**Kick-off: interactive toy puppy**

Our preschool range needs a battery toy for children from two years: a Dalmatian puppy that drives about the floor, barks and talks, and finds a new course by itself when it bumps into something. Retail partners ask for a pet that plays without a phone or remote control. We plan 100,000 a year.

**What it must do**
- Answer to five touches: head, nose, back, tail and rump.
- Run at 0.2 m/s or more on dry, hard indoor floors.
- Look like a puppy, not a vehicle, to a child standing beside it.
- Run on 4.5 V from ordinary AA cells (LR6, up to 14.5 x 50.5 mm), drawing about 1.5 W in play, for 3 hours a set.

**Limits**
- At most 170 mm long, 135 mm wide and 150 mm high, to share our standard carton.
- At most 450 g with cells.
- EN 71-1 for children under three: a 90 N pull on anything a child can grip, 110 N pressing on the back, the drop test, and nothing that comes off may fit the 31.7 mm small parts cylinder.
- Cells reachable only with a tool. Any loose fastener of the closure must stay with it.
- Our returns desk must be able to take out the drive with a screwdriver, without cutting or soldering.

**Cost**
Direct cost at most EUR 6.00 without cells. Mechanisms and electronics are where such toys usually overrun.

**Who makes it**
We have our own tool room, plastics moulding, press shop, printing and assembly lines. Regular suppliers cover castings, turned and headed metal, springs, wire goods, rubber, blown and formed plastics, sewn plush, circuit boards, motors and packaging. Parts that suit lines we already run are welcome, and so are standard bought items.

Please come back with a complete design and an honest list of what still needs testing.

**Design reasoning**

The toy may weigh 450 g, or 4.4 N, yet a child may pull any part of it with 90 N. So hands and drops size the joints, not the weight. The drive has its own worst case: a child holds the puppy, or it sits against a wall, while the motor keeps running.

**A dog that hides its wheels**

A standing puppy would show its wheels between the legs. I let it crouch instead, chin low and rump high, with the belly 4 mm above the floor. The legs need no joints. The wheels reach out only those 4 mm.

The driven wheels sit under the chest, with two 16 mm idlers 59 mm behind them on a 66 mm track. Three AA cells in series lie across the rump. Lengthwise they would take about 55 mm of the toy's length; across, their box takes 45 mm inside.

**Steering with one motor**

Two motors could steer, but they need a second gearbox, reversing electronics and something that notices a bump. The cost limit speaks against that. I use one motor and a swivelling wheel unit.

A 44 mm round carrier turns endlessly under the gearbox. A vertical shaft passes down its middle and turns the axle through two equal mitre gears. While the wheels can roll, the carrier keeps its heading. When the body is stopped, the shaft's torque walks the carrier round until the wheels find a free way. At 1:1 the swivel gets the whole axle torque; a 2:1 reduction here would halve its share. The motor stays fixed in the body, so no wire crosses the swivel.

I choose a standard 130 motor, wound for 6 V and 12,500 rpm. On 4.5 V it would run free at 12,500 x 4.5/6 = 9,400 rpm, and I take 7,500 under load. Three stages, 10:30, 10:30 and 10:40, reduce this by 36 to 208 rpm. On 24 mm tyres that is 0.26 m/s.

I put the mass at 384 g and estimate that 55 % stands on the driven wheels, 2.1 N. With a friction of 1 the tyres slip at 2.1 x 12 = 25 mN m. The motor stalls at about 55 mN m at the axle. A clutch has to let go between the two, or a held wheel stalls the motor and a twisted one loads the gear teeth. Its spring presses with 4.5 N, and 5.1 N when the 0.7 mm ratchet teeth ride up. On 45 degree flanks at a mean radius of 4.3 mm, with a friction of 0.2, it slips at 29 to 33 mN m. At the full 450 g the tyres would reach 29 mN m too, so the lower mass matters.

The gears are moulded acetal, module 0.5 in the greased gearbox and 0.7 in the mitre pair. Both compound gears are one piece used twice, and so are the mitre gears. Shaft and axle are cold-headed steel, hardened to spring back from a landing. They are stepped, so that each knurled seat has a shoulder to stop its hub. The carrier is acetal and its 6 and 5 mm bearing lands run in the greased ABS case. The toy stands on a thrust ring about 8.8 mm across with a 6.2 mm bore, 31 mm². Even all of 110 N gives 3.5 MPa there.

**Parts that small hands pull**

At 100,000 a year every shell is injection moulded. ABS takes a good surface, screws and solvent welds. The main shells have 2.8 mm walls, and the body's walls meet in rounded inside corners. The body splits down the middle and is screwed from the dog's right; the head splits into face and back. It hangs on four pegs of the body halves, and its own screws come from behind, so none shows on the face. The eyes and the Dalmatian's spots are pad-printed on the face, body halves and haunches before assembly, since a loose eye would be a small part.

Ears, paws and tail are closed shells welded along their seams. Snaps would be quicker, but they can be prised open.

- Each ear has two headed 6 mm pegs, a pivot and a guide, caught between face and head back. A 90 N pull 45 mm below the pivot puts 90 x 45/17 = 238 N on the second peg, or 10 MPa over its bored stem.
- Each paw has two screws 18 mm apart. A pull on the toes pries it about its heel: 90 x 51/23.5 = 195 N if the front screw takes it all. That pull would also peel the body's free front edge off the head, so a hook of the chassis, 9 mm wide and 2.2 mm thick, rises outside a lip of each flank between the screws.
- The tail turns on trunnions caught between the body halves. Its slot in the back stops it after 12 degrees and supports its neck sideways.
- The swivel's cover holds the driven axle on two posts 17.4 mm apart. A 90 N pull on one tyre puts 90 x 21.2/17.4 = 110 N on the nearer post. A flat 1.5 mm cover on two screws 28 mm apart would bend at 770/7.2 = 107 MPa, over twice the yield of ABS. So the cover is acetal, with a 4.3 mm rib under each bearing and four screws, 20 mm apart along the ribs. That makes 110 x 20/4 = 550 N mm on 12.4 mm³, or 44 MPa, where acetal yields at about 65.
- The tyres are held by pegs. A tyre only stretched over its rim would carry 45/(5 x 2) = 4.5 MPa on each side of the loop, which draws soft TPE to more than twice its length and off the rim. So each tyre has a 2.6 mm web inside, which sits on six 2.5 mm pegs of the wheel, and a cap pressed onto the wheel's hub closes over it. If the three nearest pegs take the whole 90 N, the web beside them, 4.4 mm wide from hole to hole, sees 90/(3 x 4.4 x 2.6) = 2.6 MPa, against a strength of about 5. The axle's bearing stands 0.5 mm beside the cap and keeps it on.

**Five touches, one supply**

Head, nose and rump have copper foils stuck inside the wall, which sense a hand without a moving part. Back and tail should feel like something to press and pull, so they work soft tactile switches. The foils are unscreened to save cost; I keep the crown's foil high, away from the motor's brushes, and read all three between motor pulses.

The main board lies over the cell box. A latching button under the belly cuts the whole supply. The motor has its own 0.35 A resettable fuse behind the main 1.1 A one. No two plugs are alike, so no lead fits a wrong socket.

**Building it and opening it again**

The drive unit, contacts and board go on the chassis first. The left body half lies on its flank and takes the switch board, tail, head and back pad; then the right half closes it. The leads are plugged in, and the chassis goes straight up and takes four screws. Head, back and speaker leads have loops, so that the chassis can come down about 60 mm before they are unplugged. All 36 tapping screws are 2.6 x 8.

The battery door hooks in at the front and has one M2.5 screw. Its waisted shank leaves the nut but can't leave the door.

**Against the brief**

- Size: met, 149 x 118 x 132.5 mm over nose, ears and tail, where 170 x 135 x 150 mm is allowed.
- Mass: met by the budget, 384 g with cells against 450 g.
- Five touches: provided. How well the foils read through the wall near a running motor is to be tested.
- Barking and talking: the speaker is in place. The recordings are still to be made, and their loudness measured to EN 71-1.
- Speed: met on fresh cells, 0.26 m/s by calculation. With the same loss under load, it falls below 0.2 m/s at about 3.65 V, so the last part of the three hours is to be tested. If it lags there, the reduction of 36 must be lowered.
- New course after a bump: to be tested. It depends on floor friction and on the weight over the driven wheels.
- Looks: met as a layout only; the belly hides all but 4 mm of the wheels. The artwork for the printed eyes and spots is still to be drawn, and the model doesn't show it.
- Supply: 4.5 V from three LR6 cells, met. Cells of 14.5 x 50.5 mm fit the box's 14.8 mm pitch and the 54.8 mm between its contacts, springs included. The motor takes 4.5 x 0.3 = 1.35 W, and the controller and sound store 4.5 x 0.03 = 0.135 W, which leaves 0.015 W on average for the speaker. The speaker can take 0.5 W while it sounds, so the motor must rest or slow down meanwhile, and the average draw is to be tested.
- Three hours: 1.5/4.5 x 3 = 1.0 Ah, which I expect from alkaline cells; to be tested.
- 90 N pull: to be tested; the sums above give the tyres and the swivel's cover enough strength. There are two weak spots. One is the paw, whose toe I estimate to give nearly 4 mm; the shoulder's 2.8 mm wall must be stiffened round the front screw before release. The other is the drive shaft: a pull on a tyre also hangs on the press fits of the clutch's hub and collar. Over their 13.3 mm of bore, 84 mm², it asks for 90/84 = 1.1 MPa of grip. I expect about 4 MPa when new, but acetal relaxes, so aged drive units must be pulled too. Should they slip, the shaft needs a positive stop above the collar, such as a retaining ring.
- 110 N on the back and the drop test: to be tested.
- Small parts: to be tested. A 24 mm tyre, a 16 mm idler or the axle with its wheels would fit the cylinder, so none may come off. The chassis blocks the idlers' pins from backing out, the tyres are held on their wheels' pegs, and the swivel's ribbed cover holds the axle. Tyres and axle must be pull-tested before release.
- Cell access: met, by a screw that stays with the door.
- Drive removal: met, with four chassis screws, the plugs, two screws of the main board, which overlaps the gearbox's foot, and two at the gearbox.
- Cost: not costed, so the EUR 6.00 isn't shown; parts, moulding and assembly must be priced before tools are ordered. One motor, steering without sensors, repeated gears and a single tapping screw serve it.

design.py (build123d, millimetres) builds the pieces and their assembly, and ends with product, the parts list, where each made piece names the folder of its shop programs. Part 1 of 3:

FILE: design.py
"""Interactive Dalmatian puppy: a bump-and-go toy with five touch inputs, on three AA cells."""

import functools
import math

from build123d import *


# ---- Moulding, all plastic pieces
SHELL = 2.8  # body, head, nose and haunches
WALL = 2  # chassis, swivel and ears
THIN = 1.5  # small shells and inner pieces
RIB = 1.2
DRAFT, LEAST_DRAFT = 0.75, 0.55  # degrees; the latter in bores and pockets
SHUT_OFF_LEAN = 3  # degrees, of an opening where the halves of a mould meet
SHELL_COVE, COVE = SHELL / 2, THIN / 2  # radius of the inside corners between walls
GAP = 0.2  # between pieces that only lie side by side
LEAD_IN = 0.3  # chamfer of shafts and bores
PLAY = 0.1  # end play of what turns or slides
LIP_INSETS, LIP_HIGH = (1.45, 2.75), 1.5  # the tongue along a seam, measured in from the skin
REBATE_INSETS = (1.35, 3.1)  # its groove in the other shell

# ---- Tapping screw 2.6 x 8 and its seats
SCREW_D, SCREW_L, SCREW_HEAD_D, SCREW_HEAD_H = 2.6, 8, 4.9, 2.2
PILOT, CLEAR, BOSS, WELL, SLEEVE, SLEEVE_DRAFT = 2.05, 2.9, 5.4, 5.4, 8.4, 1.2

# ---- Skins. Each row steers a loft that rises from the shell's parting plane:
# level, from and to across, from and to upward, fullness above and below (2 is an ellipse), taper toward the top, lean
BODY = [(0, -22, 93, -4, 111, 2, 3.3, 0.16, -0.1),
        (16, -21.5, 92.5, -3.6, 110.5, 2, 3.3, 0.16, -0.1),
        (34, 0, 84, -3.2, 92, 2, 3.5, 0.25, -0.07),
        (48.5, 34, 68, 5, 54, 2, 2.5, 0.1, 0),
        (48.5, 50, 52, 29, 31, 2, 2, 0, 0)]
HEAD_RIM = (0, -38.5, 38.5, 6.5, 101, 3.2, 3.2, 0.3, 0)
FACE = [HEAD_RIM,
        (5, -38.3, 38.3, 6.7, 100.5, 3.2, 3.2, 0.3, 0),
        (13, -36, 36, 8, 93, 3.1, 3, 0.33, 0),
        (20.5, -31, 31, 9, 85, 2.7, 2.3, 0.22, 0),
        (22.5, -28.5, 28.5, 9.5, 57, 2.2, 2, 0.1, 0),
        (26, -25, 25, 16, 54, 2.2, 2, 0.05, 0),
        (26.5, -22, 22, 24.5, 50.5, 2.2, 2.2, 0, 0)]
HEAD_BACK = [HEAD_RIM,
             (12, -38.1, 38.1, 6.9, 100, 3.2, 3.2, 0.3, 0),
             (26, -37, 37, 10, 92, 3, 3, 0.27, 0),
             (40, -28, 28, 15, 80, 2.8, 2.8, 0.22, 0)]
NOSE = [(0, -23, 23, -14, 14, 2.2, 2.2, 0, 0),
        (6.5, -22.7, 22.7, -13.7, 13.7, 2.2, 2.2, 0, 0),
        (12, -13, 13, -8, 8, 2, 2, 0, 0),
        (12, -1, 1, -1, 1, 2, 2, 0, 0)]
EAR = [(0, -12.8, 12.8, -65, 0, 2.6, 2.3, 0.16, 0),
       (7, -12.5, 12.5, -64.5, -0.5, 2.6, 2.3, 0.16, 0),
       (13, -6.5, 6.5, -59, -35, 2, 2, 0.15, 0),
       (13, -1, 1, -50, -48, 2, 2, 0, 0)]
HAUNCH = [(0, -15.5, 15.5, -20, 20, 2.2, 2.1, -0.12, 0),
          (5, -15.2, 15.2, -19.7, 19.7, 2.2, 2.1, -0.12, 0),
          (10.5, -9, 9, -14, 6, 2, 2, -0.12, 0),
          (10.5, -1, 1, -5, -3, 2, 2, 0, 0)]
LEG_RIM = (0, -13, 39, 3, 20, 3.2, 3.5, 0, 0)
TOE_RIM = (0, -22.5, 2, 2, 18.5, 2.2, 3, 0.1, 0)
PAW_OUTER = ([LEG_RIM,  # forearm
              (5, -12.7, 38, 3.2, 19.8, 3.2, 3.5, 0, 0),
              (8, -11, 20, 5, 17.5, 2.5, 2.5, 0, 0),
              (8, -1, 1, 10, 12, 2, 2, 0, 0)],
             [TOE_RIM,  # middle toe
              (7, -22.2, 1.7, 2.2, 18.3, 2.2, 3, 0.1, 0),
              (8.5, -19, -3, 4, 15.5, 2, 2.5, 0, 0),
              (8.5, -12, -10, 8, 10, 2, 2, 0, 0)],
             [(0, -19.5, 8, 3.5, 17.5, 2.2, 3, 0.1, 0),  # outer toe
              (10, -19.3, 5, 3.7, 17.2, 2.2, 3, 0.1, 0),
              (15, -18, -4, 4, 12, 2, 2.5, 0, 0),
              (15, -12, -10, 6.5, 8.5, 2, 2, 0, 0)])
PAW_INNER = ([LEG_RIM,  # forearm, flat where it lies on the shoulder
              (2, -12.8, 38.8, 3.1, 19.8, 3.2, 3.5, 0, 0),
              (5, -10, 38.5, 3.4, 16.5, 3.2, 3.5, 0, 0),
              (7, -2, 38, 4, 13.5, 4, 4, 0, 0)],
             [TOE_RIM,  # middle toe
              (3, -22.4, 1.8, 2.1, 18.3, 2.2, 3, 0.1, 0),
              (8.5, -21.5, -3, 2.5, 10, 2, 2.5, 0, 0),
              (8.5, -13, -11, 5.5, 7.5, 2, 2, 0, 0)],
             [(0, -19.5, -1, 2.6, 12.5, 2, 3, 0.1, 0),  # inner toe
              (9, -19.2, -2, 2.8, 11.5, 2, 3, 0.1, 0),
              (13, -17, -5, 3, 9, 2, 2.5, 0, 0),
              (13, -12, -10, 5, 7, 2, 2, 0, 0)])
TAIL_CLUB = [(5.5, 0), (6, 4), (7.3, 8.5), (8, 13), (6.8, 17.2), (3.8, 20), (0, 21)]  # radius, height above its foot

# ---- Head
HEAD_Y, HEAD_LEAN = -17.3, 8  # where the parting of face and back meets the floor, and how far it leans back
HEAD_SCREWS = [(35.7, 24), (18, 87)]  # x, z, and their mirror images
HEAD_TRIM = [(5, 99), (8, 88), (15, 82), (21, 68), (21, 50), (19, 46)]  # y, z: the back of the head ends here, inside the body
HEAD_PEGS, HEAD_PEG_D = [(15, 36, 33), (15.8, 56, 30)], 5  # y, z, x of the tip: they catch the head between the halves
NOSE_Z = 37.5
NOSE_SCREW_X, NOSE_SPIGOT, NOSE_WIRE_HOLE = 12, 0.6, 3
EAR_AT, EAR_TILT, EAR_TURN, EAR_LEAN = (31.2, 5, 83), 15, 3, -13  # top of the left ear's inner face; degrees
EAR_PIVOT, EAR_GUIDE = -13, -17  # down from the ear's top to its pivot, and on to the peg that guides and stops it
EAR_PAD = 1.7  # the plate's raised middle, which carries the pegs and locates the shell
EAR_SWING = 15
EAR_SLOT_FLARE = 4  # degrees: the pegs' slots widen toward the face
EAR_STANDOFF, EAR_SEAT, EAR_TONGUE = 1.1, 4.8, (2, 4.1)  # from the ear's inner face to the outer and inner land on the head, and to the face's tongues
EAR_PEG_D, EAR_PEG_BORE, EAR_PEG_HEAD_D, EAR_PEG_HEAD_H, EAR_GUIDE_PLAY = 6, 2.4, 12, 2.6, 0.5

# ---- Body, haunches and paws
BELLY = 4  # above the floor
BODY_SCREWS = [(22, 105, 92), (61, 90, 45), (85.5, 54, 15), (90.6, 24, 0)]  # y, z, way to the wall
BODY_PILOT_L = 21  # the left half's bosses are cored down to the wall
BODY_FRONT_Y, BODY_CHIN = 1.5, (6, 19)  # front edge; y, z of the step in it
BODY_CHEEK = [(0, 30), (12.5, 40), (12.5, 79), (5, 89), (0, 89)]  # y, z: the edge keeps behind the ear, so that a half comes off past it
WIRE_CLIPS, WIRE_CLIP_SLOT = [(26, 56, 24), (60, 68, 18)], 2.2  # y, z, x of the tip: forks in the left half that hold the leads clear of the drive
HIP_AT, HIP_LEAN, HIP_BAND, HIP_FLARE = (33, 37, 74.5), 12, 5, 35  # seat of the left haunch; degrees; inner half's depth; degrees
HIP_SCREWS = [(0, 2), (0, -10)]  # on the haunch's own axes
PAW_SEAM_X = 43
PAW_WALL, PAW_WEB = 1.4, 1
PAW_COVE = 1  # at the floor of the paw's pocket
PAW_RELIEF = (10, 38.6, 9)  # from and to in y, and up to z: the paw's pocket is open below, and its wall ends in a blunt land
PAW_SCREWS = [(14.5, 10), (32.5, 10)]  # y, z
PAW_PEG, PAW_PEG_D = (-13, 8), 2  # y, z
SHOULDER_X = PAW_SEAM_X - PAW_INNER[0][-1][0]

# ---- Tail and back pad
TAIL_PIVOT, TAIL_FOOT, TAIL_SWING = (31.5, 91.5), 20, 12  # y, z; from the pivot up to the club; degrees
TAIL_NECK, TAIL_BORE = 10, 5
TRUNNION_D, TRUNNION_L = 5, 5
TAIL_ARM, TAIL_ARM_W, TAIL_NUB_D = 7.4, 4, 2.6  # the arm that works the switch
TAIL_SPRING_UP, TAIL_SPRING_SEATS, TAIL_SPIGOT_L = 6, (5.3, 16.3), 3  # above and behind the pivot
PAD_OUTLINE = [(8.8, 1.2), (9.6, 4.5), (11, 8), (11.2, 11.5), (9.4, 15), (5.4, 17.1), (0, 17.7)]  # x, y: half of the keyhole
PAD_DOME = (24.5, 77.5, 32)  # y, z, radius
PAD_FOOT_Z, PAD_TOP_Z, PAD_STEM_Y = 95, 112, 10
PAD_LEG_X, PAD_LEG_D = 5.2, 2.6  # two legs run in holes of the switch board and keep it from tipping
PAD_STOP_YS, PAD_STOP_X, PAD_STOP_DEEP, PAD_LEDGE_W = (9.3, 14.7), 7.6, 4.5, 15  # it lands on two ribs of each half and on a ledge of the head
PAD_WING_X, PAD_WING_Y, PAD_WING_T = 13.8, (10.2, 13.8), 2  # the right half closes over it

# ---- Soft tactile switch 6 x 6 x 5
SWITCH_W, SWITCH_BODY_H, SWITCH_H, SWITCH_BUTTON_D = 6, 3.5, 5, 3
SWITCH_STROKE = 1.5  # it closes at 1 mm and its rubber stem gives the rest; the stem is drawn as a plunger
PAD_STROKE = SWITCH_STROKE + PLAY
SWITCH_PADS = 6.5  # centres of its two solder pads

# ---- Latching push switch 7 x 7, two poles
LATCH_W, LATCH_H, LATCH_OUT, LATCH_STEM, LATCH_TRAVEL = 7, 7.2, 12, 3, 2.5
LATCH_PITCH, LATCH_ROWS, LATCH_HOLE = 2.54, 5, 0.9

# ---- Boards
BOARD_T = 1.6
TOP_BOARD_Z, TOP_BOARD_W, TOP_BOARD_Y, TOP_BOARD_RIBS, TOP_BOARD_NOTCH = 82, 24, (5, 54), (22, 48), (2, 2)
TOP_BOARD_NOSE, TOP_BOARD_JAW, TOP_BOARD_REACH = (8.2, 16.5), 3.5, 4  # x, y of the narrow front; the left half's forks reach so far past the seam
MAIN_BOARD_Z, MAIN_BOARD_W, MAIN_BOARD_Y = 33, 60, (17.5, 59.5)
MAIN_BOARD_SCREWS, MAIN_BOARD_RESTS = [(-23.5, 32), (23.5, 54)], [(23.5, 32), (-23.5, 54)]
JST = {"XH": dict(pitch=2.5, ends=4.9, deep=5.75, socket=7, mated=9.8),  # upright sockets; ends: their width less the row of pins
       "PH": dict(pitch=2, ends=3.9, deep=4.5, socket=6, mated=8),
       "ZH": dict(pitch=1.5, ends=3, deep=3.5, socket=4.5, mated=5.6)}
POWER_WIRE, SIGNAL_WIRE = 1.2, 0.9  # 26 and 28 AWG
TOP_BOARD_WIRES = [(-4.5, 30), (-1.5, 30), (1.5, 30), (4.5, 30), (6, 51)]  # ground, back, tail, rump; rump foil
# Series, ways and place of each lead's plug. No two are alike, so that a lead fits no socket but its own.
PLUGS = {"cells": ("PH", 2, (-15, 55.5)), "motor": ("XH", 2, (-4, 21.5)), "speaker": ("ZH", 2, (15, 55.5)),
         "head": ("PH", 3, (22, 21.5)), "back": ("PH", 4, (9, 21.5))}

# ---- Chassis and cell box
CHASSIS_HALF = [(20, -9), (31, 1), (31, 77), (20, 86)]  # x, y
CHASSIS_SCREWS = [(34.5, 47), (14, 80.5)]  # x, y, and their mirror images
CHASSIS_SEAT_Z, CHASSIS_BOSS_H, CHASSIS_CORE_ENDS = 8.4, 8, (43.5, 33)  # the last: x where the hollow in each seat ends
CHASSIS_LUG_D, CHASSIS_LUG_FLARE = SLEEVE + 0.4, 5  # the lugs of the two side screws; degrees
HOOK_W, HOOK_T, HOOK_ZS, HOOK_R = 9, 2.2, (7.8, 11), 0.5  # a hook on each side ties the front of the flank in; tops of its arm and its tip
CELL_D, CELL_L, CELL_PITCH, CELL_Y, CELL_Z = 14.3, 50.3, 14.8, 51.5, 13  # IEC LR6, AA
BOX_X, BOX_Y, BOX_TOP, BOX_EDGE = 27.8, 22.3, 20.5, 1.8  # half sizes and ceiling, inside; radius outside
CONTACT_T, CONTACT_R, CONTACT_LIP = 0.4, 5.5, 0.8
CONTACT_ARM, CONTACT_ARM_L, CONTACT_SLIT, CONTACT_BARB = 0.6, 10, 0.8, 0.55
CONTACT_SUNK = 0.9  # behind the pocket's end wall, whose lips hold it; a cell's pip stands 1 mm high at least
CONTACT_TAG_W, CONTACT_TAG_H, CONTACT_TAG_HOLE = 3.6, 6, 1.2
DOOR_TAB_X, DOOR_TAB_W, DOOR_TAB_REACH, DOOR_SCREW_Y, DOOR_EAR_D, DOOR_NECK_W = 18, 7, 4, 79.7, 8, 14
DOOR_SCREW_D, DOOR_SCREW_PITCH, DOOR_SCREW_L, DOOR_NUT_AF, DOOR_NUT_H = 2.5, 0.45, 8, 5, 2  # M2.5, head to ISO 7045, nut ISO 4032
DOOR_SCREW_WAIST, DOOR_SCREW_THREAD, DOOR_HOLE = 1.9, 2.8, 2.2  # the thread cuts its way through the door and then can't fall out
DOOR_NUT_Z = 11.7  # the screw leaves the nut after 2.5 mm, and spins free in the door for 3.7
POWER_AT, POWER_D, POWER_TUBE_TOP, POWER_PROUD, POWER_MOUTH = (-25.5, 22), 7.4, 10, 1, 9.6
IDLER_X, IDLER_Y, IDLER_D, IDLER_W, IDLER_SINK, IDLER_HUB_D = 31.5, 63, 16, 3, 0.8, 8
IDLER_HEAD_D, IDLER_HEAD_H, IDLER_JOURNAL_D, IDLER_SHANK_D, IDLER_SHANK_L = 7, 1, 5, 4, 6.5
SPEAKER_AT, SPEAKER_SCREW_R, SPEAKER_SCREW_WAY = (37, 51, 34), 19.5, -20  # in the left flank
SPEAKER_LUG_T = 2.8  # the clamp under its screws' heads, so that their tips keep off the flank's wall
SPEAKER_SLOTS, SPEAKER_SLOT_W, SPEAKER_SLOT_PITCH = (13, 19, 21, 19, 13), 2, 4.5

# ---- Drive; heights above the floor
SWIVEL_Y, SWIVEL_D, SWIVEL_TOP, SWIVEL_GAP = 4, 44, 26, 1
NECK_DS, NECK_LAND, NECK_BORE = (6, 5), 2.5, 3.2  # the swivel's neck runs on a lower and an upper land, and is clear of the shaft
CUP_D, CUP_Z = 10.4, 22  # the cup in the swivel's top, on whose floor the toy stands
WHEEL_D, WHEEL_W, WHEEL_X = 24, 5, 12.5
FLANGE_D, TYRE_WEB, TYRE_PEGS, TYRE_PEG_D, TYRE_PEG_R = 20, 2.6, 6, 2.5, 7  # the tyre's web sits on pegs, between the wheel's flange and a cap
AXLE_WALL_X, COVER_RIB_TOP, COVER_RIB_L = 8, 9.8, 24  # the cover's ribs pass under the axle's bearings
SWIVEL_SCREWS = [(4.9, -10), (4.9, 10)]  # x, y, and their mirror images
SHAFT_D, JOURNAL_D, GEAR_SEAT_D, SHAFT_COLLAR_D, SHAFT_COLLAR_H = 2, 2.5, 3, 4, 1  # the steps of drive shaft and axle
RUN, KNURL_GRIP, PLAIN_GRIP = 0.15, 0.03, 0.05  # a moulded bore is so much wider than a shaft that runs in it, and narrower than one that is pressed in
HUB_D = 5
MODULE, PRESSURE_ANGLE, SHIFT, BACKLASH = 0.5, 20, 0.3, 0.05  # backlash: off each tooth
PINION_TEETH, GEAR_TEETH, CLUTCH_TEETH = 10, 30, 40
PINION_L, GEAR_PINION_L, GEAR_W, GEAR_COLLAR = 7, 4.4, 2.2, 0.3
CROWN_MODULE, CROWN_TEETH, CROWN_FACE, CROWN_BACKLASH = 0.7, 16, 2.4, 0.1  # the two crown gears are a mitre pair
CROWN_FRONT, CROWN_RIM, CROWN_BACK, CROWN_HUB_D = 4.3, 6.9, 7.7, 6  # its faces, from where the two shafts' axes cross
GEAR_WAYS = (183, 288, 340)  # from the drive shaft to the second gear, on to the first, on to the motor
CASE_Z, CASE_R, CASE_BACK, LID_Z, CASE_LUG_X, CASE_RIB_H = 28, 24, 12.5, 49.5, 27.4, 4.5
CASE_SCREWS = [(20.8, -8), (18.7, 9.5)]  # x, y, and their mirror images; the front pair also holds the motor's cap
CAP_LUG_T, CAP_GUSSET = 1.3, 8
SECOND_GEAR_Z, GEAR_STEP, GEAR_PIN_L = 37.6, 3.4, 16
CLUTCH_Z, CLUTCH_D, CLUTCH_DISC, CLUTCH_NOSE_D, CLUTCH_W, CLUTCH_TOOTH = 36, 11, 1.8, 4.2, 2.2, 0.7
WASHER_D, WASHER_BORE, WASHER_T = 9, 4.3, 0.8  # ISO 7089, M4
WASHER_Z = CLUTCH_Z + CLUTCH_DISC + CLUTCH_W
COLLAR_Z, COLLAR_D, CLUTCH_LIFT, SHAFT_TOP = 46.4, 8.4, 0.9, 52.4
CLUTCH_SPRING = dict(wire=0.5, outer=5.8, active_coils=4, free_length=10.5, fitted_length=COLLAR_Z - WASHER_Z - WASHER_T)
CELL_SPRING = dict(wire=0.5, outer=5.5, active_coils=4, free_length=9, fitted_length=2 * (BOX_X - CONTACT_T) - CELL_L)
TAIL_SPRING = dict(wire=0.5, outer=5.5, active_coils=5, free_length=15, fitted_length=TAIL_SPRING_SEATS[1] - TAIL_SPRING_SEATS[0])

# ---- Bought: 130 motor, 28 mm speaker, foil
MOTOR_D, MOTOR_FLATS, MOTOR_L, MOTOR_CAP_L, MOTOR_BOSS_D, MOTOR_BOSS_H, MOTOR_SHAFT_L = 20.1, 15.1, 25, 5, 6.1, 1.6, 9
MOTOR_TAB_X, MOTOR_TAB_L, MOTOR_CORNER = 6.6, 3, 1.5
SPEAKER_D, SPEAKER_H, SPEAKER_RIM, SPEAKER_GASKET, SPEAKER_SHEET = 28, 5, 2, 0.6, 0.5  # its foam gasket, 0.8 thick, is drawn squeezed
SPEAKER_TRAY, SPEAKER_FLOOR_D, SPEAKER_MAGNET_D = 2.6, 22, 13.5
FOIL_SIZE, FOIL_T, FOIL_GLUE = (16, 12), 0.1, 0.02
CROWN_FOIL, RUMP_FOIL = Pos(0, -4, 80) * Rot(24, 0, 0), Pos(11, 62, 66) * Rot(-62, 0, 0)  # each looks at its wall along Z

# ---- Places worked out from the sizes
HEAD = Pos(0, HEAD_Y, 0) * Rot(-HEAD_LEAN, 0, 0)
FORWARD = Plane.XZ  # the face rises along -y
NOSE_LAND = FACE[-1][0]
EAR_PEGS = [(0, 0), (0, EAR_GUIDE)]
PAW_SEAM = Plane.YZ.offset(PAW_SEAM_X)
HOOK_X, HOOK_Y = SHOULDER_X - GAP - HOOK_T, (PAW_SCREWS[0][0] + PAW_SCREWS[1][0]) / 2
DRIVE = Pos(0, SWIVEL_Y, 0)
WELL_R = SWIVEL_D / 2 + SWIVEL_GAP
AXLE_Z = WHEEL_D / 2
MOTOR_Z = LID_Z + THIN
NECK_FOOT = AXLE_Z + CROWN_BACK + PLAY
CELL_YS = [CELL_Y + k * CELL_PITCH for k in (-1, 0, 1)]
DOOR_TOP = BELLY + THIN
DOOR_SEAT = BELLY + SCREW_HEAD_H + THIN
TAIL_SWITCH_Y = TAIL_PIVOT[0] + TAIL_ARM - GAP
PAD_STOP_Z = PAD_FOOT_Z - PAD_STROKE
SWITCH_TOP = TOP_BOARD_Z + BOARD_T + SWITCH_H
IDLER_SEAT = IDLER_X + IDLER_W + GAP
IDLER_STEPS = [(IDLER_HEAD_D, -GAP - IDLER_HEAD_H, -GAP), (IDLER_JOURNAL_D, -GAP, IDLER_W + GAP), (IDLER_SHANK_D, IDLER_W + GAP, IDLER_W + GAP + IDLER_SHANK_L)]
SPEAKER = Plane.YZ.offset(SPEAKER_AT[0]).location * Pos(*SPEAKER_AT[1:])
UP = (Align.CENTER, Align.CENTER, Align.MIN)
DOWN = (Align.CENTER, Align.CENTER, Align.MAX)
CUT = Mode.SUBTRACT


def tan(degrees):
    return math.tan(math.radians(degrees))


def polar(radius, degrees):
    return Vector(radius, 0).rotate(Axis.Z, degrees)


SECOND_GEAR_AT = polar(MODULE * (CLUTCH_TEETH + PINION_TEETH) / 2, GEAR_WAYS[0])
FIRST_GEAR_AT = SECOND_GEAR_AT + polar(MODULE * (GEAR_TEETH + PINION_TEETH) / 2, GEAR_WAYS[1])
MOTOR_AT = FIRST_GEAR_AT + polar(MODULE * (GEAR_TEETH + PINION_TEETH) / 2, GEAR_WAYS[2])


def flank(side, at, tilt=0, turn=0, lean=0):
    """A place on the left (1) or right (-1) flank: Z points outward and Y up."""
    outward = Plane(origin=(0, 0, 0), x_dir=(0, side, 0), z_dir=(side, 0, 0)).location
    return Pos(side * at[0], at[1], at[2]) * Rot(0, -side * tilt, 0) * Rot(0, 0, side * turn) * Rot(lean, 0, 0) * outward


def ear_place(side):
    return flank(side, EAR_AT, EAR_TILT, EAR_TURN, EAR_LEAN) * Pos(0, EAR_PIVOT)


def hip_place(side):
    return flank(side, HIP_AT, lean=HIP_LEAN)


def both_sides(points):
    return [(side * x, *rest) for x, *rest in points for side in (-1, 1)]


# ======== Lofted skins

def blend(rows, t):
    """The row at t (0 to 1) on the cubic B-spline that the rows steer."""
    spans = len(rows) - 3
    knots = [0] * 3 + [k / spans for k in range(spans + 1)] + [1] * 3
    first = min(int(t * spans), spans - 1)
    near = list(rows[first:first + 4])
    for step in (1, 2, 3):
        for j in range(3, step - 1, -1):
            share = (t - knots[first + j]) / (knots[first + j + 4 - step] - knots[first + j])
            near[j] = [a + (b - a) * share for a, b in zip(near[j - 1], near[j])]
    return near[3]


def spot(row, angle):
    """The point of a row's outline at that angle."""
    level, u0, u1, v0, v1, above, below, taper, lean = row
    full = above if math.sin(angle) > 0 else below
    reach = (abs(math.cos(angle)) ** full + abs(math.sin(angle)) ** full) ** (-1 / full)
    u, v = reach * math.cos(angle), reach * math.sin(angle)
    return Vector((u0 + u1) / 2 + (u1 - u0) / 2 * (u * (1 - taper * v) + lean * v), (v0 + v1) / 2 + (v1 - v0) / 2 * v, level)


def loop(points):
    return Wire([Edge.make_spline(points, periodic=True, parameters=list(range(len(points) + 1)))])


ROUND = [2 * math.pi * (k / 32 - 0.25) for k in range(32)]
STEP = 0.002


def outline(row, inset=0.0, level=0.0):
    """A row's outline, moved in by inset, on that level."""
    inward = [Vector(0, 0, 1).cross(spot(row, a + STEP) - spot(row, a - STEP)).normalized() for a in ROUND]
    return loop([spot(row, a) + way * inset + Vector(0, 0, level - row[0]) for a, way in zip(ROUND, inward)])


def section(rows, t, inset):
    """The skin's section at t, moved in square to the skin; both ends stay flat."""
    if t == 0:
        return outline(rows[0], inset)
    row, before, after = (blend(rows, min(t + d, 1)) for d in (0, -STEP, STEP))
    if rows[-1][0] - rows[-2][0] > 1:  # it ends in an edge, not in a dome
        return outline(row, inset, row[0] * (1 - inset / rows[-1][0]))
    inward = [(spot(after, a) - spot(before, a)).cross(spot(row, a + STEP) - spot(row, a - STEP)).normalized() for a in ROUND]
    points = [spot(row, a) + way * inset for a, way in zip(ROUND, inward)]
    return loop([Vector(p.X, p.Y, row[0] - inset if t == 1 else max(p.Z, row[0] / 2)) for p in points])


@functools.cache
def lofted(rows, inset):
    steps = 4 * (len(rows) - 1)
    return Solid.make_loft([section(rows, k / steps, inset) for k in range(steps + 1)])


def skin(rows, inset=0.0):
    """The solid inside a skin, or inside its wall if that is the inset. It stands on Plane.XY."""
    return lofted(tuple(rows), inset)


def prism(row, start, end, inset=0.0, draft=0.0):
    """A row's outline drawn from one level to another, narrowing by draft."""
    return Solid.make_loft([outline(row, inset, start), outline(row, inset + abs(end - start) * tan(draft), end)], ruled=True)


def band(row, insets, start, end):
    """A narrow ring that follows a row's outline: a lip, a rebate or a seam."""
    return Solid.extrude(Face(outline(row, insets[0], start), [outline(row, insets[1], start)]), (0, 0, end - start))


def socket(row, clearance, flare, depth, cove, inset):
    """The flared hollow that a limb lies in, rounded at its floor; with an inset, as seen from so deep in the wall."""
    hollow = prism(row, -inset, depth, -clearance - inset * tan(45 - flare / 2), -flare)
    return hollow.fillet(cove + inset, hollow.faces().sort_by(Axis.Z)[0].edges())


# ======== Moulded features, at the current locations

def pin(d, start, end, draft=DRAFT, mode=Mode.ADD):
    """A round boss or hole along Z: d across at start, narrowing by draft toward end."""
    radii = [d / 2, d / 2 - abs(end - start) * tan(draft)][::1 if end > start else -1]
    with Locations((0, 0, min(start, end))):
        if draft:
            Cone(*radii, abs(end - start), align=UP, mode=mode)
        else:
            Cylinder(d / 2, abs(end - start), align=UP, mode=mode)


def tube(d, bore, start, end, mode=Mode.ADD):
    """A hollow boss along Z: d and bore at its mouth on start, thickening toward its root on end."""
    grow = abs(end - start) * tan(DRAFT)
    corners = [(bore / 2, 0, start), (d / 2, 0, start), (d / 2 + grow, 0, end), (max(bore / 2 - grow, 0.5), 0, end)]
    add(Solid.revolve(Face(Wire.make_polygon(corners)), 360, Axis.Z), mode=mode)


def block(xs, ys, start, end, draft=DRAFT, mode=Mode.ADD):
    """A rib or pocket along Z: xs and ys at start, narrowing by draft toward end."""
    (x0, x1), (y0, y1), less = sorted(xs), sorted(ys), abs(end - start) * tan(draft)
    rims = [Wire.make_polygon([(x0 + d, y0 + d, z), (x1 - d, y0 + d, z), (x1 - d, y1 - d, z), (x0 + d, y1 - d, z)]) for d, z in ((0, start), (less, end))]
    add(Solid.make_loft(rims, ruled=True), mode=mode)


def cored(mouth, back):
    """A tall boss's holes: the screw's pilot from its mouth, and a core from behind that leaves a web between them."""
    way = math.copysign(1, back - mouth)
    pin(PILOT, mouth, mouth + way * SCREW_L, LEAST_DRAFT, CUT)
    pin(CLEAR, back, mouth + way * (SCREW_L + RIB), LEAST_DRAFT, CUT)


def rooted(feature):
    """A wall, rib or boss with its foot rounded out into the plate that it stands on."""
    foot = feature.faces().sort_by(Axis.Z)[0].center()
    plate = Solid.make_box(200, 200, 1, Plane(foot - (100, 100, 1)))
    whole = plate.fuse(feature)
    return whole.fillet(COVE, new_edges(plate, combined=whole).group_by(Axis.Z)[0]).cut(plate)


def about(middle, size):
    return middle - size / 2, middle + size / 2


def tooth_flank(module, count, shift, backlash):
    """Radius and half a tooth's angle at the root, and at the start, middle and end of an involute flank."""
    pitch = module * count / 2
    base, tip, root = pitch * math.cos(math.radians(PRESSURE_ANGLE)), pitch + module * (1 + shift), pitch - module * (1.25 - shift)

    def involute(radius):
        angle = math.acos(base / radius)
        return math.tan(angle) - angle

    thick = module * (math.pi / 2 + 2 * shift * tan(PRESSURE_ANGLE)) - backlash
    return [(r, math.degrees(thick / (2 * pitch) + involute(pitch) - involute(max(r, base)))) for r in (root, base, (base + tip) / 2, tip)]


def gear_outline(count, shift):
    """Involute teeth of MODULE with round roots; the first points along X."""
    (root, _), *flank = tooth_flank(MODULE, count, shift, BACKLASH)
    (base, wide), (tip, narrow), step = flank[0], flank[-1], 360 / count
    with BuildSketch(mode=Mode.PRIVATE) as gear:
        with BuildLine():
            for middle in (step * k for k in range(count)):
                for way in (-1, 1):
                    ThreePointArc(*[polar(r, middle + way * half) for r, half in flank])
                Line(polar(tip, middle - narrow), polar(tip, middle + narrow))
                ThreePointArc(polar(base, middle + wide), polar(root, middle + step / 2), polar(base, middle + step - wide))
        make_face()
    return gear.sketch


def teeth(count, shift, start, end):
    extrude(Pos(0, 0, start) * gear_outline(count, shift), end - start, dir=(0, 0, 1))


# ======== Openings that several shells share

def chassis_outline(grow):
    """The chassis plate from above, with the ears of its two side screws."""
    with BuildSketch(mode=Mode.PRIVATE) as plate:
        Polygon(*CHASSIS_HALF, (0, CHASSIS_HALF[-1][1] + CHASSIS_HALF[-1][0] * tan(SHUT_OFF_LEAN)), *[(-x, y) for x, y in CHASSIS_HALF[::-1]], align=None)
        fillet(plate.vertices(), 4)
        with Locations((0, SWIVEL_Y)):
            Circle(WELL_R + WALL)
        x, y = CHASSIS_SCREWS[0]
        nose = polar(CHASSIS_LUG_D / 2, 90 - CHASSIS_LUG_FLARE) + (x, 0)
        with Locations((0, y)), PolarLocations(0, 2):
            with BuildSketch(mode=Mode.PRIVATE) as lug:
                with BuildLine():
                    ThreePointArc(nose, (x + CHASSIS_LUG_D / 2, 0), (nose.X, -nose.Y))
                    root = nose.Y + nose.X * tan(CHASSIS_LUG_FLARE)
                    Polyline(nose, (0, root), (0, -root), (nose.X, -nose.Y))
                make_face()
            add(lug.sketch)
        if grow:
            offset(amount=grow, kind=Kind.INTERSECTION)
    return plate.sketch


def pad_outline(inset, z):
    """The keyhole of the back pad from above, at that height."""
    wide, front, back = max(PAD_OUTLINE)[0], PAD_OUTLINE[0][1], PAD_OUTLINE[-1][1]
    half = [(x - inset * x / wide, y + inset * (front + back - 2 * y) / (back - front), z) for x, y in PAD_OUTLINE]
    whole = half + [(-x, y, z) for x, y, z in half[-2::-1]]
    return Wire([Edge.make_spline(whole, parameters=list(range(len(whole)))), Edge.make_line(whole[-1], whole[0])])


def keyhole(inset, start, end, draft=0.0):
    return Solid.make_loft([pad_outline(inset, start), pad_outline(inset + (end - start) * tan(draft), end)], ruled=True)


def belly_opening(grow):
    """Room for the chassis, the gearbox's bosses and the left idler."""
    with BuildPart() as opening:
        extrude(chassis_outline(GAP + grow), CHASSIS_SEAT_Z, dir=(0, 0, 1))
        block((0, CHASSIS_HALF[1][0] + GAP + grow), (BODY_FRONT_Y - 1, SWIVEL_Y + BOSS + grow), 0, CASE_Z, 0)
        with Locations(Plane.YZ):
            block(about(IDLER_Y, IDLER_D + 2 + 2 * grow), (0, CHASSIS_SEAT_Z + 1), IDLER_X - 1, IDLER_SEAT + grow, SHUT_OFF_LEAN)
    return opening.part


def pad_opening(grow, foot=PAD_FOOT_Z - 5):
    return keyhole(-grow, foot, PAD_TOP_Z)


def tail_slot(grow):
    """Room for the tail's neck; its two ends are the tail's stops."""
    y, z = TAIL_PIVOT
    with BuildPart() as slot:
        for up in (TAIL_FOOT - 7, TAIL_FOOT + 2):
            front, rear = -TAIL_NECK / 2 - grow, up * tan(TAIL_SWING) + TAIL_NECK / 2 / math.cos(math.radians(TAIL_SWING)) + grow
            with BuildSketch(Plane.XY.offset(z + up)), Locations((0, y + (front + rear) / 2)):
                RectangleRounded(TAIL_NECK + 2 * (GAP + grow), rear - front, TAIL_NECK / 2 - GAP)
        loft(ruled=True)
    return slot.part


# ======== Body halves

def body_hollows(inset):
    """What is taken off the lofted skin: the seats of haunch and paw, and the flat belly, which rises outward by the draft."""
    belly = Plane(origin=(CHASSIS_HALF[1][0], 0, BELLY + inset), z_dir=(-tan(DRAFT), 0, 1))
    return [hip_place(1) * socket(HAUNCH[0], 0.6, HIP_FLARE, 18, SHELL_COVE, inset),
            Plane.YZ.offset(SHOULDER_X) * socket(LEG_RIM, 0.3, 2, 14, PAW_COVE, inset),
            belly * Solid.make_box(300, 300, 20).moved(Pos(-150, -150, -20))]


def paw_relief(grow):
    """Opens the foot of the paw's pocket, whose wall would run out into the belly as a feather edge."""
    front, rear, top = PAW_RELIEF
    with BuildPart() as relief, Locations(Plane.YZ):
        block((front, rear + grow), (0, top), SHOULDER_X - grow, 50, -2)
        fillet(relief.edges().group_by(Axis.X)[0].sort_by(Axis.Y)[-1], PAW_COVE + grow)
    return relief.part


def hook_pocket(grow):
    """Room for the chassis's hook, which passes under a lip of the shoulder and rises behind the paw."""
    edge, (arm, tip), room = CHASSIS_HALF[1][0] - grow, HOOK_ZS, GAP + grow
    with BuildPart() as pocket, Locations(Plane.YZ):
        block(about(HOOK_Y, HOOK_W + 2 * room), (0, tip + room), edge, SHOULDER_X + 1, -DRAFT)
        block(about(HOOK_Y, 2 * HOOK_W), (arm + room, 2 * tip), edge, HOOK_X - room, DRAFT, CUT)
        fillet(pocket.edges().filter_by(Axis.Y).group_by(Axis.X)[1].sort_by(Axis.Z)[0], HOOK_R - grow)
    return pocket.part


def head_back_form(inset):
    """The back of the head as a solid, in the head's frame."""
    return Plane(origin=(0, 0, 0), x_dir=(-1, 0, 0), z_dir=(0, 1, 0)).location * skin(HEAD_BACK, inset)


def board_ribs(left):
    """The left half's two forks hold the switch board by themselves; the right half's ribs only keep it in."""
    notch, top = TOP_BOARD_W / 2 - TOP_BOARD_NOTCH[0] + PLAY, TOP_BOARD_Z + BOARD_T
    with BuildPart() as ribs, Locations(Plane.YZ):
        for y in TOP_BOARD_RIBS:
            block(about(y, RIB - 0.2), (TOP_BOARD_Z - TOP_BOARD_JAW, top + TOP_BOARD_JAW), -TOP_BOARD_REACH if left else notch, 38, -LEAST_DRAFT)
            if left:
                block(about(y, 4), (TOP_BOARD_Z, top + PLAY), notch, -TOP_BOARD_REACH, -LEAST_DRAFT, CUT)
                block(about(y, 4), (TOP_BOARD_Z - 1, top + 1), -TOP_BOARD_REACH, 2 - TOP_BOARD_REACH, 25, CUT)
    return ribs.part


def spring_pocket(left):
    """The seat of the tail's spring: a channel of the left half, with a stop on each side."""
    y, z, bore = TAIL_PIVOT[0] + TAIL_SPRING_SEATS[1], TAIL_PIVOT[1] + TAIL_SPRING_UP, TAIL_SPRING["outer"] + 2 * GAP
    with BuildPart() as pocket, Locations(Plane.YZ):
        if left:
            block((y - WALL, y + RIB), about(z, bore + 2 * RIB), PLAY - bore / 2, 30, -LEAST_DRAFT)
            block((y - 2 * WALL, y), about(z, bore), -bore / 2, 30, LEAST_DRAFT, CUT)
        block((y - WALL, y), about(z, RIB), bore / 2, 30, -LEAST_DRAFT)
    return pocket.part


def body_fittings(left):
    """Bosses and ribs of a half, drawn on the left side and long enough to meet the wall."""
    far = 50
    with BuildPart() as fittings:
        add([board_ribs(left), spring_pocket(left)])
        with Locations(Plane.YZ):
            for y, z, way in BODY_SCREWS:
                with Locations(Pos(y, z) * Rot(0, 0, way)):
                    if left:
                        pin(BOSS, 0, 30, -LEAST_DRAFT)
                        pin(PILOT, 0, BODY_PILOT_L, LEAST_DRAFT, CUT)
                    else:
                        pin(SLEEVE, 0, 36, -SLEEVE_DRAFT)
                    block((BOSS / 2 - 0.5, 12), about(0, RIB), LIP_HIGH + 0.5, 30, -DRAFT)
            with Locations(TAIL_PIVOT):
                tube(TRUNNION_D + 2 * THIN, TRUNNION_D + 0.25, TAIL_NECK / 2 + PLAY + GAP, 30)
                block(about(0, RIB), (TRUNNION_D / 2 + 1, TAIL_FOOT), TAIL_NECK / 2 + 1, 30, -DRAFT)
            for y, z, tip in HEAD_PEGS:
                with Locations((y, z)):
                    pin(HEAD_PEG_D - GAP, tip + 0.6, far, -DRAFT)
                    pin(HEAD_PEG_D - GAP, tip + 0.6, tip, 30)
                    pin(PILOT, tip, far, 0, CUT)
            for y in PAD_STOP_YS:
                block(about(y, RIB), (PAD_STOP_Z - PAD_STOP_DEEP, PAD_STOP_Z + 0.2), PAD_STOP_X, 30, -DRAFT)
            if left:
                for y, z, tip in WIRE_CLIPS:
                    block(about(y, RIB), about(z, WIRE_CLIP_SLOT + 2 * WALL), tip, far, -DRAFT)
                    block(about(y, 4), about(z, WIRE_CLIP_SLOT), tip, tip + 5, DRAFT, CUT)
            else:
                over_wing = PAD_FOOT_Z + PAD_WING_T + PLAY
                block(PAD_WING_Y, (over_wing, over_wing + RIB), PAD_OUTLINE[3][0] + GAP, 30, -DRAFT)
            with Locations((IDLER_Y, IDLER_D / 2)):
                pin(IDLER_HUB_D, IDLER_SEAT, far, -DRAFT)
            for x, y in CHASSIS_SCREWS:
                block(about(y, BOSS - 0.2), (BELLY + 1, CHASSIS_SEAT_Z + CHASSIS_BOSS_H), x - BOSS / 2, far, -DRAFT)
            block(about(HOOK_Y, HOOK_W + 2 * (GAP + THIN)), (BELLY + 1, HOOK_ZS[1] + GAP + SHELL), CHASSIS_HALF[1][0] + GAP, SHOULDER_X, -DRAFT)  # the lip for the chassis's hook
            over_nut = DOOR_NUT_Z + DOOR_NUT_H + GAP  # a finger that keeps the door's nut in its nest
            block(about(DOOR_SCREW_Y, SHELL), (over_nut, over_nut + 2.3), DOOR_SCREW_D / 2 + 0.4, CHASSIS_SCREWS[1][0] - 2, -DRAFT)
        if left:
            with Locations(SPEAKER):
                tube(SPEAKER_D - 0.2, SPEAKER_D - 3, 0, 12)
                with PolarLocations(SPEAKER_SCREW_R, 2, SPEAKER_SCREW_WAY):
                    tube(BOSS, PILOT, -SPEAKER_GASKET - SPEAKER_SHEET, 12)
    return fittings.part


def seat_cores(foot):
    """The upright holes for the chassis screws and the hollows of their seats, carried down to foot."""
    top = CHASSIS_SEAT_Z + CHASSIS_BOSS_H
    with BuildPart() as cores:
        for (x, y), end in zip(CHASSIS_SCREWS, CHASSIS_CORE_ENDS):
            with Locations((x, y)):
                pin(PILOT - 0.15, top + 1, foot, -LEAST_DRAFT)
            block((x + BOSS / 2, end), about(y, BOSS - 2 * RIB), top - RIB, foot, -LEAST_DRAFT)
    return cores.part


@functools.cache
def body_room():
    """The room inside a half, with a cove wherever a seat or the belly meets the flank."""
    room = Plane.YZ * skin(BODY, SHELL)
    for hollow in body_hollows(SHELL):
        rest = room.cut(hollow).solid()
        room = rest.fillet(SHELL_COVE, new_edges(room, hollow, combined=rest).filter_by_position(Axis.X, GAP, 50))
    return room


def body_half(left):
    fittings = body_fittings(left)
    with BuildPart() as room:
        add(body_room())
        with Locations(HEAD):  # the neck, where the head lies in the body
            add(head_back_form(-GAP))
        add(fittings, mode=CUT)
    with BuildPart() as half:
        add(Plane.YZ * skin(BODY))
        add(room.part, mode=CUT)
        with Locations(Plane.YZ):  # the seam
            if left:
                add(band(BODY[0], REBATE_INSETS, -1, LIP_HIGH), mode=CUT)
                add(band(BODY[0], (-1, LIP_INSETS[0]), -1, GAP), mode=CUT)
            else:
                add(band(BODY[0], LIP_INSETS, -LIP_HIGH, 0))
                block((-40, 110), (-10, BELLY + SHELL + 1), -3, 0, 0, CUT)
        if left:  # what reaches past the seam
            add(split(fittings, Plane.YZ, Keep.BOTTOM, Mode.PRIVATE))
        with BuildPart(mode=CUT), Locations(Plane.YZ):  # the front edge, cut back beside the paw where it would run to a point
            block((-40, BODY_FRONT_Y), (0, 110), -5, 50, 0)
            block((-40, BODY_CHIN[0]), (0, BODY_CHIN[1]), -5, 50, 0)
            add(Solid.extrude(Face(Wire.make_polygon(BODY_CHEEK)), (0, 0, 50)))
        with BuildPart(mode=Mode.PRIVATE) as openings:
            add([belly_opening(0), pad_opening(0, PAD_STOP_Z), tail_slot(0), paw_relief(0), hook_pocket(0)])
            add(seat_cores(-1))
            with Locations(hip_place(1)), Locations(*HIP_SCREWS):
                pin(CLEAR, 1, -SHELL - 1, 0)
            with Locations(Plane.YZ):
                with Locations(*PAW_SCREWS):
                    pin(CLEAR, SHOULDER_X + 1, SHOULDER_X - SHELL - 1, 0)
                    pin(WELL, SHOULDER_X - SHELL, SHOULDER_X - SHELL - 2, -DRAFT)
                with Locations((IDLER_Y, IDLER_D / 2)):
                    pin(IDLER_SHANK_D - PLAIN_GRIP, IDLER_X, IDLER_SEAT + IDLER_SHANK_L + LEAD_IN, 0)
                if not left:
                    with Locations(*[(y, z) for y, z, _ in BODY_SCREWS]):
                        pin(CLEAR, -1, WALL, 0)
                        pin(WELL, WALL, 40, -SLEEVE_DRAFT)
            if left:
                with BuildSketch(Plane(SPEAKER)):
                    for k, length in enumerate(SPEAKER_SLOTS):
                        with Locations((0, (k - 2) * SPEAKER_SLOT_PITCH)):
                            SlotOverall(length, SPEAKER_SLOT_W)
                extrude(amount=15)
        add([*body_hollows(0), openings.part], mode=CUT)
        if not left:
            mirror(about=Plane.YZ, mode=Mode.REPLACE)
    return half.part


def make_left_body_half():
    return body_half(True)


def make_right_body_half():
    return body_half(False)


# ======== Head, in its own frame: the parting of face and back is Plane.XZ

def chassis_way(grow):
    """The cut under the head through which the drive unit comes in."""
    with BuildPart() as way:
        with BuildSketch():
            with Locations((0, SWIVEL_Y)):
                Circle(WELL_R + WALL + GAP + grow)
            (x0, y0), (x1, y1) = ((x + grow, y - grow) for x, y in CHASSIS_HALF[:2])
            x2, y2 = x1 + 40 * tan(SHUT_OFF_LEAN), y1 + 40
            Polygon((x0, y0), (x1, y1), (x2, y2), (-x2, y2), (-x1, y1), (-x0, y0), align=None)
        extrude(amount=CASE_Z + grow)
    return HEAD.inverse() * way.part


EAR_TRACKS = HEAD.inverse() * ear_place(1) * Rot(0, 0, -EAR_LEAN - HEAD_LEAN)  # at the left ear's pivot; X runs back, the way that the mould opens
GUIDE_ENDS = [polar(EAR_GUIDE, 90 + EAR_LEAN + HEAD_LEAN - swing) for swing in (0, EAR_SWING)]
GUIDE_Y, GUIDE_SLOT = (GUIDE_ENDS[0].Y + GUIDE_ENDS[1].Y) / 2, EAR_PEG_D + GUIDE_ENDS[1].Y - GUIDE_ENDS[0].Y + 2 * EAR_GUIDE_PLAY
# The slot of each peg: its middle, its width, and where the face's tongue and its own end stop the peg
EAR_SLOTS = [(0, EAR_PEG_D + 0.3, about(0, EAR_PEG_D + 0.3)), (GUIDE_Y, GUIDE_SLOT, (GUIDE_ENDS[1].X - EAR_PEG_D / 2, GUIDE_ENDS[0].X + EAR_PEG_D / 2))]


def both_cheeks(left):
    return [left, left.mirror(Plane.YZ)]


def ear_track(ys, rear, radius, depths, flare=1):
    """A slot, pocket or land on each cheek: round at the rear, and open toward the face."""
    (low, high), front = ys, -EAR_PEG_HEAD_D
    more = (rear - front) * tan(flare)
    with BuildPart() as track:
        with BuildSketch(Plane.XY.offset(-depths[0])) as plan:
            Polygon((front, low - more), (rear, low), (rear, high), (front, high + more), align=None)
            fillet(plan.vertices().group_by(Axis.X)[-1], radius)
        extrude(amount=depths[0] - depths[1])
    return both_cheeks(EAR_TRACKS * track.part)


def ear_land(margin, depths, flare=1):
    """What the heads or shoulders of both pegs sweep, with a margin."""
    reach = EAR_PEG_HEAD_D / 2 + margin
    return ear_track((GUIDE_ENDS[0].Y - reach, reach), reach, reach, depths, flare)


def ear_ways():
    """The pockets for the heads of the ears' pegs, and the slots for their necks."""
    less = EAR_PEG_D * tan(EAR_SLOT_FLARE)  # a slot has its width beside the peg, and narrows behind it
    slots = [slot for y, wide, (_, end) in EAR_SLOTS for slot in ear_track(about(y, wide - less), end, EAR_PEG_D / 2, (0, EAR_SEAT + 1), EAR_SLOT_FLARE)]
    return [*ear_land(0.4, (EAR_SEAT, EAR_SEAT + 4)), *slots]

def make_face_shell():
    with BuildPart() as room:
        with Locations(FORWARD):
            add(skin(FACE, SHELL))
            with BuildPart(mode=Mode.PRIVATE) as bosses:
                for x, z in both_sides(HEAD_SCREWS):
                    with Locations(Pos(x, z) * Rot(0, 0, 90 - math.copysign(45 if z > NOSE_Z else 100, x))):
                        tube(BOSS, PILOT, 0, 22)
                        block((BOSS / 2 - 0.5, 9), about(0, RIB), LIP_HIGH + 0.5, 16, -DRAFT)
            add(bosses.part, mode=CUT)
    with BuildPart() as face:
        with Locations(FORWARD):
            add(skin(FACE))
        add(room.part, mode=CUT)
        with Locations(FORWARD):
            add(band(HEAD_RIM, REBATE_INSETS, -1, LIP_HIGH), mode=CUT)
            add(band(HEAD_RIM, (-1, LIP_INSETS[0]), -1, GAP / 2), mode=CUT)
            with Locations(*both_sides([(NOSE_SCREW_X, NOSE_Z)])):
                pin(CLEAR, NOSE_LAND - SHELL - 1, NOSE_LAND, 0, CUT)
                pin(BOSS + GAP, NOSE_LAND - NOSE_SPIGOT, NOSE_LAND + 1, 0, CUT)
            with Locations((0, NOSE_Z)):
                pin(NOSE_WIRE_HOLE, NOSE_LAND - SHELL - 1, NOSE_LAND + 1, 0, CUT)
        add(chassis_way(0), mode=CUT)
        with BuildPart(mode=Mode.PRIVATE) as tongues, Locations(EAR_TRACKS * Plane.YZ.location):  # they close the slots of the ears' pegs
            for y, wide, (tip, _) in EAR_SLOTS:
                block(about(y, wide - GAP), [-depth for depth in EAR_TONGUE], 1 - EAR_PEG_HEAD_D, tip, 1.5)
        add(both_cheeks(tongues.part))
    return face.part


def head_trim():
    """All that lies behind the head's rear edge."""
    corners = [*HEAD_TRIM, (HEAD_TRIM[-1][0], -10), (60, -10), (60, 120), (HEAD_TRIM[0][0], 120)]
    return HEAD.inverse() * Solid.extrude(Face(Wire.make_polygon([(-60, y, z) for y, z in corners])), (120, 0, 0))


def head_peg_holes(side):
    with BuildPart() as holes:
        for y, z, tip in HEAD_PEGS:
            with Locations(flank(side, (tip, y, z))):
                pin(HEAD_PEG_D + 0.1, -2, 8, 0)
    return HEAD.inverse() * holes.part


def head_wells():
    with BuildPart() as wells:
        with Locations(FORWARD), Locations(*both_sides(HEAD_SCREWS)):
            pin(WELL, -WALL, -40, -SLEEVE_DRAFT)
    return wells.part


def make_head_back():
    with BuildPart() as fittings:
        with Locations(FORWARD), Locations(*both_sides(HEAD_SCREWS)):
            pin(SLEEVE, 0, -40, -SLEEVE_DRAFT)
        add(ear_land(0.4, (EAR_STANDOFF, EAR_SEAT), -1))
    with BuildPart() as room:
        add(head_back_form(SHELL))
        add(fittings.part, mode=CUT)
    with BuildPart() as back:
        add(ear_land(1.8, (EAR_STANDOFF, EAR_SEAT)))
        block(about(0, 100), (-20, 0), 0, 100, 0, CUT)
        add(head_back_form(0))
        add(room.part, mode=CUT)
        with Locations(FORWARD):
            add(band(HEAD_RIM, LIP_INSETS, 0, LIP_HIGH))
            block(about(0, 44), (0, 16), 0, 2 * LIP_HIGH, 0, CUT)  # no lip beside the swivel
            with Locations(*both_sides(HEAD_SCREWS)):
                pin(CLEAR, 1, -WALL - 1, 0, CUT)
        add([head_trim(), head_wells()], mode=CUT)
        add([chassis_way(0), HEAD.inverse() * pad_opening(0)], mode=CUT)
        _, y, z = (HEAD.inverse() * Pos(0, PAD_OUTLINE[0][1], PAD_STOP_Z)).position  # the ledge under the pad's front edge, and its web
        block(about(0, PAD_LEDGE_W), about(y, 2 * THIN), z - THIN, z, 0)
        block(about(0, PAD_LEDGE_W), (y - THIN, y), z, z + 3.6, 0)
        add(HEAD.inverse() * pad_opening(0, PAD_STOP_Z), mode=CUT)
        add([head_peg_holes(side) for side in (-1, 1)], mode=CUT)
        add(ear_ways(), mode=CUT)
    return back.part


def make_nose():
    with BuildPart() as nose:
        add(skin(NOSE))
        with BuildPart(mode=CUT):
            add(skin(NOSE, SHELL))
            with Locations(*both_sides([(NOSE_SCREW_X, 0)])):
                tube(BOSS, PILOT, 0, NOSE[-1][0], CUT)
        with Locations(*both_sides([(NOSE_SCREW_X, 0)])):
            pin(BOSS, 0, -NOSE_SPIGOT, 0)
            pin(PILOT, 0, -NOSE_SPIGOT, 0, CUT)
    return nose.part


# ======== Ears, about their pivot; Z points away from the head

def make_ear_shell():
    with BuildPart() as shell:
        with Locations((0, -EAR_PIVOT, THIN)):
            add(skin(EAR))
            add(skin(EAR, WALL), mode=CUT)
    return shell.part


def make_ear_plate():
    under = -EAR_SEAT - PLAY
    with BuildPart() as plate:
        with Locations((0, -EAR_PIVOT, THIN)):
            add(skin(EAR, WALL + LEAD_IN))
        block(about(0, 100), about(0, 200), THIN + EAR_PAD, 20, 0, CUT)
        with Locations((0, -EAR_PIVOT)):
            add(prism(EAR[0], THIN, 0, draft=2))
        with Locations(*EAR_PEGS):
            pin(EAR_PEG_HEAD_D, 0, PLAY - EAR_STANDOFF, 2)
            pin(EAR_PEG_D, 0, under, 0)
            pin(EAR_PEG_HEAD_D, under, under - EAR_PEG_HEAD_H, 2)
        fillet(plate.edges().group_by(Axis.Z)[0], 0.5)
        with Locations(*EAR_PEGS):
            pin(EAR_PEG_BORE, under - EAR_PEG_HEAD_H, EAR_PAD - 0.5, LEAST_DRAFT, CUT)
    return plate.part


# ======== Haunches, on their seat; Z points away from the body

def make_haunch_shell():
    with BuildPart() as shell:
        with Locations((0, 0, HIP_BAND)):
            add(skin(HAUNCH))
            add(skin(HAUNCH, SHELL), mode=CUT)
        with BuildPart(mode=Mode.PRIVATE) as bosses:
            with Locations(*HIP_SCREWS):
                tube(BOSS, PILOT, 0, HIP_BAND + HAUNCH[-1][0])
            with BuildPart(mode=Mode.INTERSECT):
                add(Pos(0, 0, HIP_BAND) * skin(HAUNCH, SHELL / 2))
                add(prism(HAUNCH[0], 0, HIP_BAND, SHELL))
        add(bosses.part)
    return shell.part


def make_haunch_base():
    with BuildPart() as base:
        loft([Face(outline(HAUNCH[0], inset, level)) for inset, level in ((0.7, 0), (0.15, 0.6), (0, HIP_BAND))], ruled=True)
        add(prism(HAUNCH[0], HIP_BAND, SHELL, SHELL, 2), mode=CUT)
        with Locations(*HIP_SCREWS):
            pin(BOSS + GAP, 0, SHELL, 0, CUT)
    return base.part


# ======== Paws, where they stand

def paw_form(outer, inset):
    """Forearm and toes of one half as a solid, on the seam's plane."""
    with BuildPart() as form:
        for rows in PAW_OUTER if outer else PAW_INNER:
            add(skin(rows, inset))
    return form.part


def paw_half(outer, left):
    seat = SHOULDER_X - PAW_SEAM_X
    with BuildPart() as half:
        add(paw_form(outer, 0))
        with BuildPart(mode=CUT):
            add(paw_form(outer, PAW_WALL))
            with Locations(PAW_PEG):
                if outer:
                    tube(PAW_PEG_D + 2 * RIB, PAW_PEG_D + 3 * PLAY, 0, 16, CUT)
                else:
                    pin(PAW_PEG_D + 1, 0, 15, -DRAFT, CUT)
            with Locations(*PAW_SCREWS):
                if outer:
                    tube(BOSS + 0.4, PILOT - 0.1, 0, 10, CUT)
                    for way in (-1, 1):  # webs tie each boss to the walls
                        block(about(0, PAW_WEB), (way * CLEAR / 2, way * 12), 0, 10, -LEAST_DRAFT, CUT)
        if outer:  # the bosses reach through the inner half and stand on the shoulder
            with Locations(*PAW_SCREWS):
                pin(BOSS + 0.2, 0, seat)
                pin(PILOT - 0.1, 0, seat, -LEAST_DRAFT, CUT)
        else:
            with Locations(PAW_PEG):
                pin(PAW_PEG_D, 0, -2.5, 0)
            with Locations(*PAW_SCREWS):
                pin(BOSS + 0.5, 0, 1 - seat, LEAST_DRAFT, CUT)
        if outer != left:
            mirror(about=Plane.XY, mode=Mode.REPLACE)
    return half.part


def make_left_paw_outer():
    return paw_half(True, True)


def make_left_paw_inner():
    return paw_half(False, True)


def make_right_paw_outer():
    return paw_half(True, False)


def make_right_paw_inner():
    return paw_half(False, False)


# ======== Tail, about its pivot; Y is up and Z across the dog

def tail_club(inset):
    foot, top = TAIL_FOOT + inset, TAIL_FOOT + TAIL_CLUB[-1][1] - inset
    ways = [Vector(b[1] - a[1], a[0] - b[0]).normalized() for a, b in zip(TAIL_CLUB, TAIL_CLUB[2:])]
    middle = [Vector(r, TAIL_FOOT + h) - way * inset for (r, h), way in zip(TAIL_CLUB[1:], ways)]
    rim = (TAIL_CLUB[0][0] - inset, foot + GAP)  # the foot is a shallow cone, for draft
    with BuildPart() as club:
        with BuildSketch():
            with BuildLine():
                Spline(rim, *middle, (0, top), tangents=[(0.1, 1), (-1, 0)])
                Polyline((0, top), (0, foot), rim)
            make_face()
        revolve(axis=-Axis.Y, revolution_arc=180)
    return club.part


def tail_half(left):
    club_peg, half_neck = (0, TAIL_FOOT + TAIL_CLUB[3][1]), TAIL_NECK / 2
    nub = (TAIL_ARM, SWITCH_TOP + PLAY + TAIL_NUB_D / 2 - TAIL_PIVOT[1])
    with BuildPart() as half:
        with BuildSketch():  # the neck, round-ended at the pivot
            with BuildLine():
                RadiusArc((half_neck, 0), (0, -half_neck), half_neck)
                Polyline((0, -half_neck), (0, TAIL_FOOT + 2 * GAP), (half_neck, TAIL_FOOT + 2 * GAP), (half_neck, 0))
            make_face()
        revolve(axis=-Axis.Y, revolution_arc=180)
        with Locations((TAIL_SPRING_SEATS[0], TAIL_SPRING_UP)):  # the spring's seat and spigot
            Box(3, 6, 6, align=(Align.MAX, Align.CENTER, Align.CENTER))
            Cylinder(TAIL_SPRING["outer"] / 2 - TAIL_SPRING["wire"] - PLAY / 2, TAIL_SPIGOT_L, rotation=(0, 90, 0), align=UP)
        split(bisect_by=Plane.XY)
        add(tail_club(0))
        with BuildSketch():  # the arm, whose nub rolls on the switch
            Polygon((0, nub[1]), (TAIL_ARM + TAIL_NUB_D / 2, nub[1]), (TAIL_ARM + TAIL_NUB_D / 2, 0), (0, TAIL_NUB_D), align=None)
            with Locations(nub):
                Circle(TAIL_NUB_D / 2)
        extrude(amount=TAIL_ARM_W / 2)
        pin(TRUNNION_D + 2, half_neck + PLAY, 0, -2)
        pin(TRUNNION_D, half_neck, half_neck + TRUNNION_L, LEAST_DRAFT)
        chamfer(half.edges().sort_by(Axis.Z)[-1], 0.5)
        with BuildPart(mode=CUT):
            add(tail_club(THIN))
            with Locations((0, half_neck + TAIL_FOOT / 2)):
                Cylinder(TAIL_BORE / 2, TAIL_FOOT, rotation=(90, 0, 0))
            with Locations(club_peg):
                pin(PAW_PEG_D + (2 if left else 0.5), 0, 8, -DRAFT, CUT)
        pin(PAW_PEG_D + PLAY, half_neck + TRUNNION_L, 0 if left else THIN, 0, CUT)
        with Locations(club_peg, (0, 0)):
            if left:
                pin(PAW_PEG_D + PLAY, 0, 3, 0, CUT)
            else:
                pin(PAW_PEG_D, 0, -2.5, 0)
        if not left:
            mirror(about=Plane.XY, mode=Mode.REPLACE)
    return half.part


def make_left_tail_half():
    return tail_half(True)


def make_right_tail_half():
    return tail_half(False)
